Hand-over after the visit to the kitchenware chain

The chain wants a knife block for the worktop, sold filled with twelve knives, as a first full set for a household. It expects to sell 60,000 sets a year. Our cost, packed, must stay under 30 euros.

The set:
- A slicer and a bread knife that cross a 180 mm loaf, and a santoku with at least 150 mm of blade.
- A utility knife of at least 110 mm, and six steak knives of at least 100 mm.
- A paring knife and a bird's beak knife, neither over 100 mm.

Where it stands: at the back of the worktop under a wall cupboard, and it is pulled forward for use. It may take 170 x 130 mm of worktop and stand 420 mm high with all the knives in. The outside has to match the chain's pale wooden chopping boards.

In use:
- Edges are covered. Any knife can be taken by its handle without moving another, with a pull of 5 N at most.
- People put knives back in the wrong place. No point may touch the worktop, whichever opening a knife is let down into.
- Tilted 15 degrees in any direction, the block must fall back on its base, also when the steak knives are on the table.
- Knives are washed by hand and often go back wet. Water and crumbs must not collect inside.
- Handles must stand 90 °C beside a pan, and stay tight with 100 N pressed on the middle of any blade.
- Whatever touches food must meet (EC) 1935/2004.

The maker is a housewares firm with a joinery and a cutlery shop. Its wood machines take loose boards only. Whatever is done after gluing is hand work, and there are few hands for it.

**Design reasoning**

**What the brief comes down to**

The longest knives set the height and the footprint sets the layout. A blade that crosses a 180 mm loaf needs some length to spare for the stroke, so slicer and bread knife get 203 mm. With a 138 mm handle that makes a knife 341 mm long. The santoku gets 178 mm, the utility knife and the steak knives 114, the paring knife 89 and the bird's beak 76.

The heaviest load is 100 N in the middle of a 203 mm blade, which the handle joint must carry. The block itself carries only the weight of the knives, but it must not topple.

**Upright knives in four steps**

A leaning block is the familiar layout. Leaned 30 degrees from upright, a 341 mm knife takes 341 x sin 30° = 170 mm of worktop. That is the whole depth allowed, before any blade width or second row. The knives therefore stand upright.

The three large knives share one row, so that only one has to be tall. Three rows of four would add a fourth slot to it. Even with the narrowest one, the slots (49, 34, 34 and 23 mm), three 6 mm webs and two 8 mm ends add up to 174 mm, which is too long. Four rows of three fit in 145 mm, and four tiers of 29 mm make 116 mm.

A flat top at the height that the bread knife needs would use about a sixth more wood and bring the butts of each row almost level. Instead each tier has its own height: 135, 206, 164 and 124 mm at the low end, from left to right. Butts side by side in neighbouring tiers then differ by at least 40 mm. The tops also slope at 18 degrees, which lifts each butt 13 to 17 mm above the one before it in its row.

The tall tier with the three large knives stands second from the left. At the outside it would bring the tipping angle down to about 15 degrees with the steak knives out, which leaves no margin.

**A slot that can be cut and that drains**

A slot 3 mm wide and over 200 mm deep can't be milled into a solid block. Two boards with loose spacers between them would work, but they add pieces to glue by hand. So each tier has a core of two boards: one 12 mm thick with grooves 3 mm deep, and a plain 9 mm one glued over them. The grooves run out at the bottom, so water and crumbs fall through.

The 3 mm gap leaves 0.5 mm beside each face of a 2 mm blade and 0.75 mm beside a 1.5 mm one. Each slot is at least 2 mm wider than its own blade is deep.

**No catch, only a slope**

The front of the handle is cut at the same 18 degrees and lands on the top, on both sides of the slot. That is the only stop. The slope urges the knife downhill, so its spine and not its edge tends to lie against the end of the slot. The hand lifts only the knife's weight.

The lowest steak knife's slot is 126.6 mm deep, so a 127 mm utility blade would reach through the underside of the block. A blade too deep for that slot would stop short, but with part of its edge bare. The utility blade is therefore as long as the steak blade and 20 mm deep, which lets it right down into every slot, the 23 mm ones too.

The three large knives are too deep for the nine other slots, and the santoku also for those of the slicer and the bread knife. So the outline of each large blade, at an eighth of its size, marks the top beside its own slot. One iron burns all three 0.5 mm deep into the sloping edge of the plain core board before it is glued.

**Pine inside, ash outside**

Solid ash would match the chopping boards, but about three fifths of the wood is hidden in the cores. At 30 euros a set that part is pine. The ash is 4 mm thick on the broad faces and 8 mm at the ends. The pine still shows as a darker panel on each sloping top.

All grain runs upright, so the boards swell together and every glue line between them is long grain on long grain. The end strips have 3 mm round corners, which leave a narrow groove between tiers. As the machines take only loose boards, the top edges are rounded to 1.5 mm before gluing. That costs 16 short set-ups.

Two 6 x 20 mm beech dowels line up each joint between tiers. They pass through both facings and 6 mm into the cores.

**Handles that hold little water**

A short tang in a moulded handle would carry the load, but its mouth must be sealed against wash water. A full tang between two solid scales leaves only the small play round rivets and pegs. The scales are up to 9.7 mm thick. A thermoplastic moulded that thick tends to sink and form voids, so they are compression moulded in bakelite, which also stands 90 °C. Two handle sizes serve all twelve knives, with four scale mouldings in all.

Two bought cutlery rivets of 304 stainless clamp each handle. On the large one they are 92 mm apart. With 100 N at mid-blade the front rivet takes 100 x (101.5 + 121) / 92 = 242 N. On the 2 mm tang that is 242 / (4 x 2) = 30 MPa. The 1.5 mm tang of the utility and steak knives is the worst: 100 x (57 + 108) / 86 = 192 N, and 192 / (4 x 1.5) = 32 MPa.

**Blades**

All blades are 420 stainless, blanked from sheet, hardened and then ground: 2 mm thick for the large knives and 1.5 mm for the small ones. Bread and steak knives are ground from one side, with scallops at 6 and 4 mm pitch. The others are ground from both sides.

The steak blade is the most stressed. Grinding leaves it a section modulus of about 36 mm³, so 100 N x 57 mm / 36 mm³ gives about 160 MPa. The hardened steel yields above 1,000 MPa.

**Putting it together**

1. Glue the plain core board on the grooved one, standing on a flat table. Add the two end strips, which close the slots that are open at the ends, and then the facings between them. Sand the tier flush.
2. Dowel and glue the tiers together from left to right. Varnish the block and stick on four 3 mm rubber feet.
3. Lay two scales on each blade; small pegs hold them in place. Insert the sockets from the left, press in the pins from the right, and buff the seam.
4. Hone the knives and lower them into their slots.

**Check against the brief**

- Worktop: met, 145 x 116 mm of the 170 x 130 allowed.
- Height: met. The santoku's butt is highest, at 3 + 206 + 88 x tan 18° + 138 = 375.6 mm of 420.
- Blade lengths: met, with 203 mm for the 180 mm loaf, 178 (at least 150), 114 (at least 110 and 100), 89 and 76 (at most 100). Grinding takes about half a millimetre off the slicer's 203 mm.
- Edges covered: met, with each knife the right way round in its own slot. Backwards, the santoku bares about 44 x tan 18° = 14 mm of edge. Not met in a slot narrower than the blade: there the slicer, bread knife and santoku stand high with part of the edge bare, where a hand can be cut. The outlines beside their own slots lessen that risk but don't remove it. Both cases stay open: they need wider, deeper slots and a level seat for the handles, or the chain must be asked whether it accepts the bare edges, as the marks don't show which way round a knife goes.
- Pull: met. The heaviest knife weighs about 0.225 kg, or 2.2 N of the 5 N allowed.
- Taking any handle: to be tested with large hands. The gap between rows is only about 10 mm where the small butts stand beside the large handles.
- Points off the worktop: met for knives let straight down. The bread knife comes lowest, at 3 + 208.6 - 203 = 8.6 mm.
- Tilt: met by estimate, to be tested. With the steak knives out, the centre of mass is about 142 mm up and 44 mm inside the nearest feet: atan(44/142) = 17 degrees, where 15 are asked. Full, it is about 18.
- 100 N on a blade: met for strength by the sums above. Tightness isn't shown: the sockets have 0.1 mm of play in the tang, so the rivets' clamping force must hold it and has to be measured. Whether the joint stays tight over years is to be tested.
- Water and crumbs: the slots are open below. Drying is to be tested.
- 90 °C and food contact: to be tested.
- Match with the boards: to be judged on a varnished sample.
- Cost: not costed. Pine cores, shared scales and bought rivets, dowels and feet serve it. The packed set must be costed against the 30 euros before release.
- Hand work: not shown to fit the few hands. It includes sanding 60,000 x 4 = 240,000 tiers a year, and the minutes for each have yet to be worked out.

Weak spots that I accept:
- The bread knife must rise 213 mm to clear the top, so the block can't be used under the cupboard.
- The 3 mm feet clear drops but not a deep spill.
- The bird's beak, put in backwards, can lean.
- The left tier's grooved board ends in a lip only 2 mm wide, which relies on its glued strip.
- The lower dowel holes overlap the edge of a slot in three tiers, with 2.5 mm of pine between hole and slot. That pine carries no load.

design.py (build123d, millimetres) builds the pieces and their assembly, and ends with product, the parts list, where each made piece names the folder of its shop programs. Its other words: bodies: what moves as one, the first standing still; joins: how the copies of a body hold; joints: a tree, each at 0 in the pose drawn; stops: copies that meet at the end of a range; order: each copy with the way it comes from, and how far; show: about six seconds of the product at work; yearly: how many are made in a year; spec: the ratings, loads, sizes and flows of such a product.

FILE: design.py
"""Upright stepped knife block with twelve riveted full-tang knives."""
from collections import namedtuple
from functools import cache
from math import ceil, cos, radians, sin, tan

from build123d import *

# Boards, blades and scales lie flat: x toward the block's high end, y up, z through the thickness.

LEFT, RIGHT = -1, 1
STANDING, HANGING = (Align.CENTER, Align.CENTER, Align.MIN), (Align.CENTER, Align.CENTER, Align.MAX)

# Block: four tiers, each a slotted pine core clad in hardwood
TIERS = {"D": 135, "C": 206, "B": 164, "A": 124}  # height of the low end, from left to right
TIER_L, TIER_T = 145, 29
SLOPE = 18
RISE = tan(radians(SLOPE))
STRIP_T, FACING_T, CORNER_R, EDGE_R = 8, 4, 3, 1.5
CORE_T = TIER_T - 2 * FACING_T  # a grooved and a plain board to a core
SLOT_GAP = 3  # the slots run out at the bottom and drain
SLOT_PITCH = {"D": 52, "C": 40, "B": 52, "A": 52}
SLOT_WIDTHS = {"D": (25, 23, 23), "C": (34, 34, 49), "B": (25, 25, 25), "A": (25, 25, 25)}
DOWELS = ((45, 115), (87, 25))
DOWEL_D, DOWEL_L, DOWEL_CHAMFER, DOWEL_PLAY, DOWEL_DEPTH = 6, 20, 1, 0.05, 6.5
FOOT_D, FOOT_SOLE_D, FOOT_H, FOOT_X, FOOT_Y = 8, 6.7, 3, 8, 14  # self-adhesive rubber feet
MARK_SCALE, MARK_DEPTH, MARK_Z = 1 / 8, 0.5, 7  # outlines of the large blades, burnt in beside their slots

# Handles: widths at even steps and thickness from front to butt, the front's bevel, rivets measured from the front
Handle = namedtuple("Handle", "length widths front_t butt_t bevel steel rivets head_d socket_l pin_l")
LARGE = Handle(138, (34, 27, 25.5, 25.5, 25.5, 25.5, 26), 17.5, 21.5, 50, 2, (29, 121), 7, 15, 12)
SMALL = Handle(120, (27, 20.5, 20, 20.5, 20.5, 20, 19.5), 14, 17, 45, 1.5, (22, 108), 6.5, 11, 10)
OVAL = (0.02, 0.25, 0.75, 0.98)  # control points of a scale's section, as shares of its width
NOSE_LAND, BUTT_R = 2, 1
DRAFT = 1  # on butt, pegs and rivet holes

# Bought two-part cutlery rivets: a pin is pressed into a tubular socket until both heads clamp the scales
HEAD_H, HEAD_SINK, HEAD_PLAY, RIVET_R = 1.2, 0.2, 0.2, 0.2
SOCKET_D, HOLE_D, BORE_D, PRESS, LEAD_IN = 4, 4.1, 3, 0.08, 0.4
PEG_D, PEG_H, PEG_PITCH = 3.8, 0.6, 60  # two pegs keep each scale in holes of the tang until the rivets locate it

# Blades: the point's distance from the spine, the lengths over which edge and spine curve to it, the scallops' pitch
Blade = namedtuple("Blade", "handle length height point belly drop scallop")
BLADES = {
    "Slicer": Blade(LARGE, 203, 32, 5, 130, 70, 0),
    "Bread": Blade(LARGE, 203, 32, 24, 170, 35, 6),
    "Santoku": Blade(LARGE, 178, 44, 34, 110, 55, 0),
    "Utility": Blade(SMALL, 114, 20, 8, 70, 50, 0),  # short and shallow enough for every slot
    "Steak": Blade(SMALL, 114, 18, 3, 50, 35, 4),
    "Paring": Blade(SMALL, 89, 18, 6, 50, 40, 0),
    "Beak": Blade(SMALL, 76, 18, 21, 45, 40, 0),
}
RICASSO, RUN_OUT, EDGE_STOCK = 3, 3, 0.3
EDGE_W, EDGE_ANGLE, TAPER = 0.8, 18, 8  # the honed bevel of one side, and the whole wedge behind it
SCALLOP_R, SCALLOP_DEPTH = 0.9, 0.14  # as shares of the pitch
# Which knife stands in which slot, from the low end
ROWS = {"D": ("Utility", "Beak", "Paring"), "C": ("Bread", "Slicer", "Santoku"), "B": ("Steak",) * 3, "A": ("Steak",) * 3}


def top(tier, x):
    return TIERS[tier] + x * RISE


def slots(tier):
    """Low end and width of each slot."""
    return [(STRIP_T + i * SLOT_PITCH[tier], width) for i, width in enumerate(SLOT_WIDTHS[tier])]


def board_outline(tier, start, end):
    return (start, 0), (end, 0), (end, top(tier, end)), (start, top(tier, start))


def handed(part, side):
    return part if side == RIGHT else part.mirror(Plane.XY)


def dowel_holes(tier, side):
    """Only a side that lies against another tier is dowelled."""
    return DOWELS if 0 <= list(TIERS).index(tier) + side < len(TIERS) else ()


def mark_outline(blade):
    """A blade in straight lines, at the size of its mark and centred on the origin."""
    length, height = blade.length, blade.height
    corners = (0, -height), (length - blade.belly, -height), (length, -blade.point), (length - blade.drop, 0), (0, 0)
    return [((x - length / 2) * MARK_SCALE, (y + height / 2) * MARK_SCALE) for x, y in corners]


def make_core(tier, side):
    """The left board has the grooves and the plain right one closes them; the slots are centred on z = 0."""
    with BuildPart() as core:
        with BuildSketch(Plane.XY.offset(CORE_T / 2)):
            Polygon(*board_outline(tier, STRIP_T, TIER_L - STRIP_T), align=None)
        extrude(amount=(side * SLOT_GAP - CORE_T) / 2)
        if side == LEFT:
            for start, width in slots(tier):
                with Locations((start, 0, -SLOT_GAP / 2)):
                    Box(width, top(tier, TIER_L), SLOT_GAP, align=Align.MIN, mode=Mode.SUBTRACT)
        for x, y in dowel_holes(tier, side):
            with Locations((x, y, CORE_T / 2)):
                Hole(DOWEL_D / 2, DOWEL_DEPTH)
        for (start, width), kind in zip(slots(tier), ROWS[tier]):
            if side == RIGHT and BLADES[kind].handle == LARGE:
                middle = start + width / 2
                with BuildSketch(Plane((middle, top(tier, middle), MARK_Z), x_dir=(1, RISE, 0), z_dir=(-RISE, 1, 0))):
                    Polygon(*mark_outline(BLADES[kind]), align=None)
                extrude(amount=MARK_DEPTH, both=True, mode=Mode.SUBTRACT)
    return handed(core.part, side)


def make_facing(tier, side):
    with BuildPart() as facing:
        with BuildSketch():
            Polygon(*board_outline(tier, STRIP_T, TIER_L - STRIP_T), align=None)
        extrude(amount=FACING_T)
        fillet(facing.edges().group_by(Axis.Z)[-1].sort_by(Axis.Y)[-1], EDGE_R)
        for spot in dowel_holes(tier, side):
            with Locations(spot):
                Hole(DOWEL_D / 2)
    return handed(facing.part, side)


def make_strip(tier, end):
    """Covers the "low" or "high" end of a tier; its round corners make the groove between tiers."""
    start = 0 if end == "low" else TIER_L - STRIP_T
    with BuildPart() as strip:
        with BuildSketch():
            Polygon(*board_outline(tier, start, start + STRIP_T), align=None)
        extrude(amount=TIER_T / 2, both=True)
        outer, glued = (0, -1) if end == "low" else (-1, 0)
        fillet(strip.edges().filter_by(Axis.Y).group_by(Axis.X)[outer], CORNER_R)
        fillet(strip.faces().sort_by(Axis.Y)[-1].edges() - strip.faces().sort_by(Axis.X)[glued].edges(), EDGE_R)
    return strip.part


def make_dowel():
    with BuildPart() as dowel:
        Cylinder((DOWEL_D - DOWEL_PLAY) / 2, DOWEL_L)  # the flutes are left off
        chamfer(dowel.edges().filter_by(GeomType.CIRCLE), DOWEL_CHAMFER)
    return dowel.part


def crown(handle, y):
    """A scale's thickness at y."""
    return (handle.front_t + (handle.butt_t - handle.front_t) * y / handle.length - handle.steel) / 2


def rivet_x(handle):
    return handle.widths[2] / 2


def seat(handle, y):
    """How far a rivet head's seat lies from the tang."""
    return crown(handle, y) - HEAD_SINK - HEAD_H


def pegs(handle):
    return [(sum(handle.rivets) + way * PEG_PITCH) / 2 for way in (-1, 1)]


@cache
def half_oval(handle):
    """The form of a scale."""
    along = Vector(-sin(radians(SLOPE)), cos(radians(SLOPE)))
    nose = Plane((0, 0, 0), z_dir=along)
    bevel = Plane((0, 0, NOSE_LAND), z_dir=along - Vector(0, 0, tan(radians(handle.bevel))))
    butt = Plane((0, handle.length, 0), z_dir=(0, -1, -tan(radians(DRAFT))))
    with BuildPart() as form:
        for i, width in enumerate(handle.widths):
            y = (handle.length + 2) * i / (len(handle.widths) - 1) - 1  # 1 past each end
            control_z = crown(handle, y) * 16 / 15  # the curve rises to 15/16 of its control points
            with BuildSketch(Plane.XZ.offset(-y)):
                with BuildLine():
                    arch = Bezier((0, 0), *[(share * width, control_z) for share in OVAL], (width, 0))
                    Line(arch @ 1, arch @ 0)
                make_face()
        loft()
        for plane in (nose, bevel, butt):
            split(bisect_by=plane)
        fillet(form.faces().sort_by(Axis.Y)[-1].edges().sort_by(Axis.Z)[-1], BUTT_R)
    return form.part


def tang_face(handle):
    return half_oval(handle).faces().sort_by(Axis.Z)[0]


def guard(handle):
    """The tip of the finger guard."""
    return Vector(tang_face(handle).vertices().sort_by(Axis.X)[-1])


def scale_outside(handle):
    with BuildPart() as outside:
        add(half_oval(handle))
        for y in handle.rivets:
            with BuildSketch(Plane.XY.offset(seat(handle, y))), Locations((rivet_x(handle), y)):
                Circle((handle.head_d + HEAD_PLAY) / 2)
            extrude(amount=2 * HEAD_H, mode=Mode.SUBTRACT)
    return outside.part


def scale_pegs(handle):
    with BuildPart() as studs:
        with BuildSketch(), Locations(*[(rivet_x(handle), y) for y in pegs(handle)]):
            Circle(PEG_D / 2)
        extrude(amount=-PEG_H, taper=DRAFT)
    return studs.part


def rivet_holes(handle):
    with BuildPart() as holes:
        for y in handle.rivets:
            with BuildSketch(), Locations((rivet_x(handle), y)):
                Circle(HOLE_D / 2)
            extrude(amount=seat(handle, y), taper=-DRAFT)
    return holes.part


def make_scale(handle, side):
    """Solid, so that it lies on the whole tang and leaves no room for water."""
    with BuildPart() as grip:
        add(scale_outside(handle))
        add(scale_pegs(handle))
        add(rivet_holes(handle), mode=Mode.SUBTRACT)
    return handed(grip.part, side)


def rivet_half(head_d, shank_d, length):
    """The head stands on z = 0 and the shank points to -z."""
    with BuildPart() as half:
        Cylinder(head_d / 2, HEAD_H, align=STANDING)
        Cylinder(shank_d / 2, length, align=HANGING)
        fillet(half.edges().filter_by(GeomType.CIRCLE).sort_by(Axis.Z)[1:], RIVET_R)
    return half.part


def make_rivet_socket(handle):
    with BuildPart() as socket:
        add(rivet_half(handle.head_d, SOCKET_D, handle.socket_l))
        with Locations(socket.faces().sort_by(Axis.Z)[0]):
            Hole(BORE_D / 2, handle.pin_l)
    return socket.part


def make_rivet_pin(handle):
    with BuildPart() as pin:
        add(rivet_half(handle.head_d, BORE_D + PRESS, handle.pin_l))
        chamfer(pin.edges().sort_by(Axis.Z)[0], LEAD_IN)
    return pin.part


def edge_line(blade):
    """The blank's cutting side, on past the point. A blade deeper than its guard is sharp to the heel; the others keep a ricasso."""
    start = RUN_OUT if blade.height > guard(blade.handle).X else -RICASSO
    with BuildLine() as line:
        straight = Line((blade.height, start), (blade.height, blade.belly - blade.length))
        belly = TangentArc(straight @ 1, (blade.point, -blade.length), tangent=straight % 1)
        Line(belly @ 1, belly @ 1 + (belly % 1) * RUN_OUT)
    return line.wire()


def blank(blade):
    """Blade and full tang before the edge is ground."""
    handle, point = blade.handle, (blade.point, -blade.length)
    tang, corner = tang_face(handle), guard(handle)
    with BuildSketch() as outline:
        with BuildLine():
            spine = TangentArc((0, blade.drop - blade.length), point, tangent=(0, -1))
            belly = TangentArc((blade.height, blade.belly - blade.length), point, tangent=(0, -1))
            Polyline(spine @ 0, (0, 0), (corner.X, corner.Y), (blade.height, 0), belly @ 0)
        make_face()
        fillet(outline.vertices().sort_by_distance((blade.height, 0))[0], handle.steel)
        add(tang)
        with Locations(*[(rivet_x(handle), y) for y in (*handle.rivets, *pegs(handle))]):
            Circle(HOLE_D / 2, mode=Mode.SUBTRACT)
    return outline.face()


def grind(blade):
    """Level of the edge and taper of a ground side: scalloped blades are ground from one side, plain ones from both."""
    return (-blade.handle.steel / 2, TAPER) if blade.scallop else (0, TAPER / 2)


def scallop_centres(blade):
    line, pitch = edge_line(blade), blade.scallop
    out = (SCALLOP_R - SCALLOP_DEPTH) * pitch - EDGE_STOCK
    spots = [i * pitch / line.length for i in range(2, int(line.length / pitch) - 1)]
    return [line @ u + (line % u).rotate(Axis.Z, 90) * out for u in spots]


def make_blade(name):
    blade = BLADES[name]
    steel, (level, taper) = blade.handle.steel, grind(blade)
    shoulder = EDGE_W * tan(radians(EDGE_ANGLE))
    clear = steel / 2 - level + 0.1
    flank = [(-EDGE_W, shoulder), (-EDGE_W - (clear - shoulder) / tan(radians(taper)), clear), (steel, clear)]
    under = [(steel, -shoulder), (EDGE_W, -shoulder)] if blade.scallop else [(x, -z) for x, z in flank[::-1]] + [(0, 0)]
    path = edge_line(blade)
    with BuildPart() as knife:
        extrude(blank(blade), steel / 2, both=True)
        with BuildSketch(Plane.XZ.offset(-(path @ 0).Y)), Locations((blade.height - EDGE_STOCK, level)):
            Polygon(*flank, *under, align=None)
        sweep(path=path, mode=Mode.SUBTRACT)
        if blade.scallop:
            radius = SCALLOP_R * blade.scallop
            with Locations(Pos(Z=level - shoulder)), Locations(*scallop_centres(blade)):
                Cone(radius - EDGE_W, radius + 3 * EDGE_W, 4 * shoulder, align=STANDING, mode=Mode.SUBTRACT)
    return knife.part.mirror(Plane.XY)  # scallops on the cook's right


def make_foot():
    with BuildPart() as foot:
        Cone(FOOT_SOLE_D / 2, FOOT_D / 2, FOOT_H, align=HANGING)
    return foot.part


def tier_at(tier, offset=0):
    """The middle plane of a tier, or one offset from it."""
    return Pos((list(TIERS).index(tier) + 0.5) * TIER_T + offset, 0, FOOT_H) * Plane.YZ.location


# Each knife rests with its spine against the low end of its slot
Knife = namedtuple("Knife", "name kind tier handle place")
KNIVES = [
    Knife(f"{kind.lower()} {tier}{i + 1}", kind, tier, BLADES[kind].handle, tier_at(tier) * Pos(x, top(tier, x)))
    for tier in TIERS
    for i, (kind, (x, _)) in enumerate(zip(ROWS[tier], slots(tier)))
]
FEET = [Pos(x, y, FOOT_H) for x in (FOOT_X, len(TIERS) * TIER_T - FOOT_X) for y in (FOOT_Y, TIER_L - FOOT_Y)]


def blades(kind):
    part = make_blade(kind)
    return [knife.place * part for knife in KNIVES if knife.kind == kind]


def scales(handle, side):
    part = make_scale(handle, side)
    return [knife.place * Pos(Z=side * handle.steel / 2) * part for knife in KNIVES if knife.handle == handle]


def rivets(handle, side):
    """Sockets enter from the left and pins from the right."""
    part, turn = (make_rivet_pin(handle), Rot()) if side == RIGHT else (make_rivet_socket(handle), Rot(X=180))
    spots = [Pos(rivet_x(handle), y, side * (handle.steel / 2 + seat(handle, y))) for y in handle.rivets]
    return [knife.place * spot * turn * part for knife in KNIVES if knife.handle == handle for spot in spots]


if __name__ == "__main__":
    assembly = Compound(children=[
        tier_at("D") * make_core("D", LEFT),  # Left core D-1
        tier_at("D") * make_core("D", RIGHT),  # Right core D-1
        tier_at("D", -CORE_T / 2) * make_facing("D", LEFT),  # Left facing D-1
        tier_at("D", CORE_T / 2) * make_facing("D", RIGHT),  # Right facing D-1
        tier_at("D") * make_strip("D", "low"),  # Low strip D-1
        tier_at("D") * make_strip("D", "high"),  # High strip D-1
        tier_at("C") * make_core("C", LEFT),  # Left core C-1
        tier_at("C") * make_core("C", RIGHT),  # Right core C-1
        tier_at("C", -CORE_T / 2) * make_facing("C", LEFT),  # Left facing C-1
        tier_at("C", CORE_T / 2) * make_facing("C", RIGHT),  # Right facing C-1
        tier_at("C") * make_strip("C", "low"),  # Low strip C-1
        tier_at("C") * make_strip("C", "high"),  # High strip C-1
        tier_at("B") * make_core("B", LEFT),  # Left core B-1
        tier_at("B") * make_core("B", RIGHT),  # Right core B-1
        tier_at("B", -CORE_T / 2) * make_facing("B", LEFT),  # Left facing B-1
        tier_at("B", CORE_T / 2) * make_facing("B", RIGHT),  # Right facing B-1
        tier_at("B") * make_strip("B", "low"),  # Low strip B-1
        tier_at("B") * make_strip("B", "high"),  # High strip B-1
        tier_at("A") * make_core("A", LEFT),  # Left core A-1
        tier_at("A") * make_core("A", RIGHT),  # Right core A-1
        tier_at("A", -CORE_T / 2) * make_facing("A", LEFT),  # Left facing A-1
        tier_at("A", CORE_T / 2) * make_facing("A", RIGHT),  # Right facing A-1
        tier_at("A") * make_strip("A", "low"),  # Low strip A-1
        tier_at("A") * make_strip("A", "high"),  # High strip A-1
        *[tier_at(tier, -TIER_T / 2) * Pos(x, y) * make_dowel() for tier in TIERS for x, y in dowel_holes(tier, LEFT)],  # Dowel
        *[place * make_foot() for place in FEET],  # Foot
        *blades("Slicer"),  # Slicer blade
        *blades("Bread"),  # Bread blade
        *blades("Santoku"),  # Santoku blade
        *blades("Utility"),  # Utility blade
        *blades("Steak"),  # Steak blade
        *blades("Paring"),  # Paring blade
        *blades("Beak"),  # Beak blade
        *scales(LARGE, LEFT),  # Large left scale
        *scales(LARGE, RIGHT),  # Large right scale
        *scales(SMALL, LEFT),  # Small left scale
        *scales(SMALL, RIGHT),  # Small right scale
        *rivets(LARGE, LEFT),  # Large rivet socket
        *rivets(LARGE, RIGHT),  # Large rivet pin
        *rivets(SMALL, LEFT),  # Small rivet socket
        *rivets(SMALL, RIGHT),  # Small rivet pin
    ])


def made(names, material, finish):
    return {name: {"folder": name.lower().replace(" ", "_"), "material": material, "finish": finish} for name in names}


def bought_rivet(half, shank_d, length, head_d):
    name = f"cutlery rivet, {half} half {shank_d} x {length}, head {head_d}"
    return {"bought": name, "material": "stainless steel 304", "finish": "polished stainless steel"}


def stroke(knife):
    """The lift that takes a knife's point 2 clear of the sloping top."""
    blade = BLADES[knife.kind]
    return ceil(blade.length + blade.point * RISE + 2)


def put(way, *copies, travel=30):
    return {"put": list(copies), "from": way, "travel": travel}


FROM_LEFT, FROM_RIGHT, UP = [-1, 0, 0], [1, 0, 0], [0, 0, 1]
pieces = {"Foot": {"bought": f"FOOT {FOOT_D}x{FOOT_H}"},
          "Dowel": {"bought": f"fluted beech dowel {DOWEL_D} x {DOWEL_L}", "material": "beech", "finish": "beech"}}
bodies, joins, joints, stops, order = {"block": []}, [], [], [], []

# Each tier is glued up standing on a flat table. The strips go on first: they prop the outer slots' walls and locate the facings.
# The tier is sanded flush and dowelled to the one on its left, and the whole block is varnished.
for i, (tier, neighbour) in enumerate(zip(TIERS, [None, *TIERS])):
    cores = [f"Left core {tier}", f"Right core {tier}"]
    cladding = [f"{board} {tier}" for board in ("Left facing", "Right facing", "Low strip", "High strip")]
    pieces |= made(cores, "pine", "varnished pine") | made(cladding, "ash", "varnished ash")
    core_l, core_r, facing_l, facing_r, low, high = (f"{name}-1" for name in cores + cladding)
    joins += [[core_l, core_r, "glue"], [facing_l, core_l, "glue"], [facing_r, core_r, "glue"]]
    joins += [[strip, board, "glue"] for strip in (low, high) for board in (core_l, core_r, facing_l, facing_r)]
    steps = [{"put": [core_l]}, put(FROM_RIGHT, core_r), put([0, -1, 0], low), put([0, 1, 0], high)]
    order.append({"group": f"tier {tier}", "steps": [*steps, put(FROM_LEFT, facing_l), put(FROM_RIGHT, facing_r)]})
    if neighbour:
        dowels = [f"Dowel-{k}" for k in (2 * i - 1, 2 * i)]
        joins += [[dowel, core, "glue"] for dowel in dowels for core in (core_l, f"Right core {neighbour}-1")]
        joins.append([facing_l, f"Right facing {neighbour}-1", "glue"])
        order.append(put(FROM_RIGHT, *dowels))
    order.append(put(FROM_RIGHT, f"@tier {tier}"))
joins += [[f"Foot-{i + 1}", core, "glue"] for i, core in enumerate(["Left core D-1"] * 2 + ["Right core A-1"] * 2)]
order.append(put([0, 0, -1], *(f"Foot-{i + 1}" for i in range(len(FEET)))))

# Each knife is riveted by itself, buffed flush along the seam and let down into its slot
for i, knife in enumerate(KNIVES):
    size = "Large" if knife.handle == LARGE else "Small"
    pieces |= made([f"{knife.kind} blade"], "stainless steel 420", "polished stainless steel")
    pieces |= made([f"{size} left scale", f"{size} right scale"], "bakelite", "#2b2b2e plastic")
    pieces[f"{size} rivet socket"] = bought_rivet("tubular", SOCKET_D, knife.handle.socket_l, knife.handle.head_d)
    pieces[f"{size} rivet pin"] = bought_rivet("solid", BORE_D, knife.handle.pin_l, knife.handle.head_d)
    n = sum(other.handle == knife.handle for other in KNIVES[:i + 1])
    tang = f"{knife.kind} blade-{sum(other.kind == knife.kind for other in KNIVES[:i + 1])}"
    left, right = f"{size} left scale-{n}", f"{size} right scale-{n}"
    sockets, pins = ([f"{size} rivet {half}-{k}" for k in (2 * n - 1, 2 * n)] for half in ("socket", "pin"))
    bodies[knife.name] = [tang, left, right, *sockets, *pins]
    joins += [[pin, socket, "press"] for pin, socket in zip(pins, sockets)]
    joints.append({"name": f"draw {knife.name}", "type": "slide", "on": "block", "moves": knife.name,
                   "at": knife.place.position, "axis": UP, "range": [0, stroke(knife)], "comes_out": True})
    stops.append({"joint": f"draw {knife.name}", "at": 0, "between": [right, f"Right core {knife.tier}-1"]})  # both scales land
    steps = [{"put": [tang]}, put(FROM_LEFT, left), put(FROM_RIGHT, right), put(FROM_LEFT, *sockets), put(FROM_RIGHT, *pins)]
    order += [{"group": knife.name, "steps": steps}, put(UP, f"@{knife.name}", travel=stroke(knife))]

DRAWN = {f"draw {knife.name}": stroke(knife) for knife in KNIVES if knife.name in ("bread C1", "santoku C3", "steak A1")}
product = {
    "name": "Stepped knife block with twelve knives",
    "yearly": 60000,
    "pieces": pieces,
    "bodies": bodies,
    "joins": joins,
    "joints": joints,
    "stops": stops,
    "order": order,
    "show": [{"move": {joint: to}, "seconds": 1} for joint, lift in DRAWN.items() for to in (lift, 0)],
    "spec": {"size": [len(TIERS) * TIER_T, TIER_L, 375]},
}
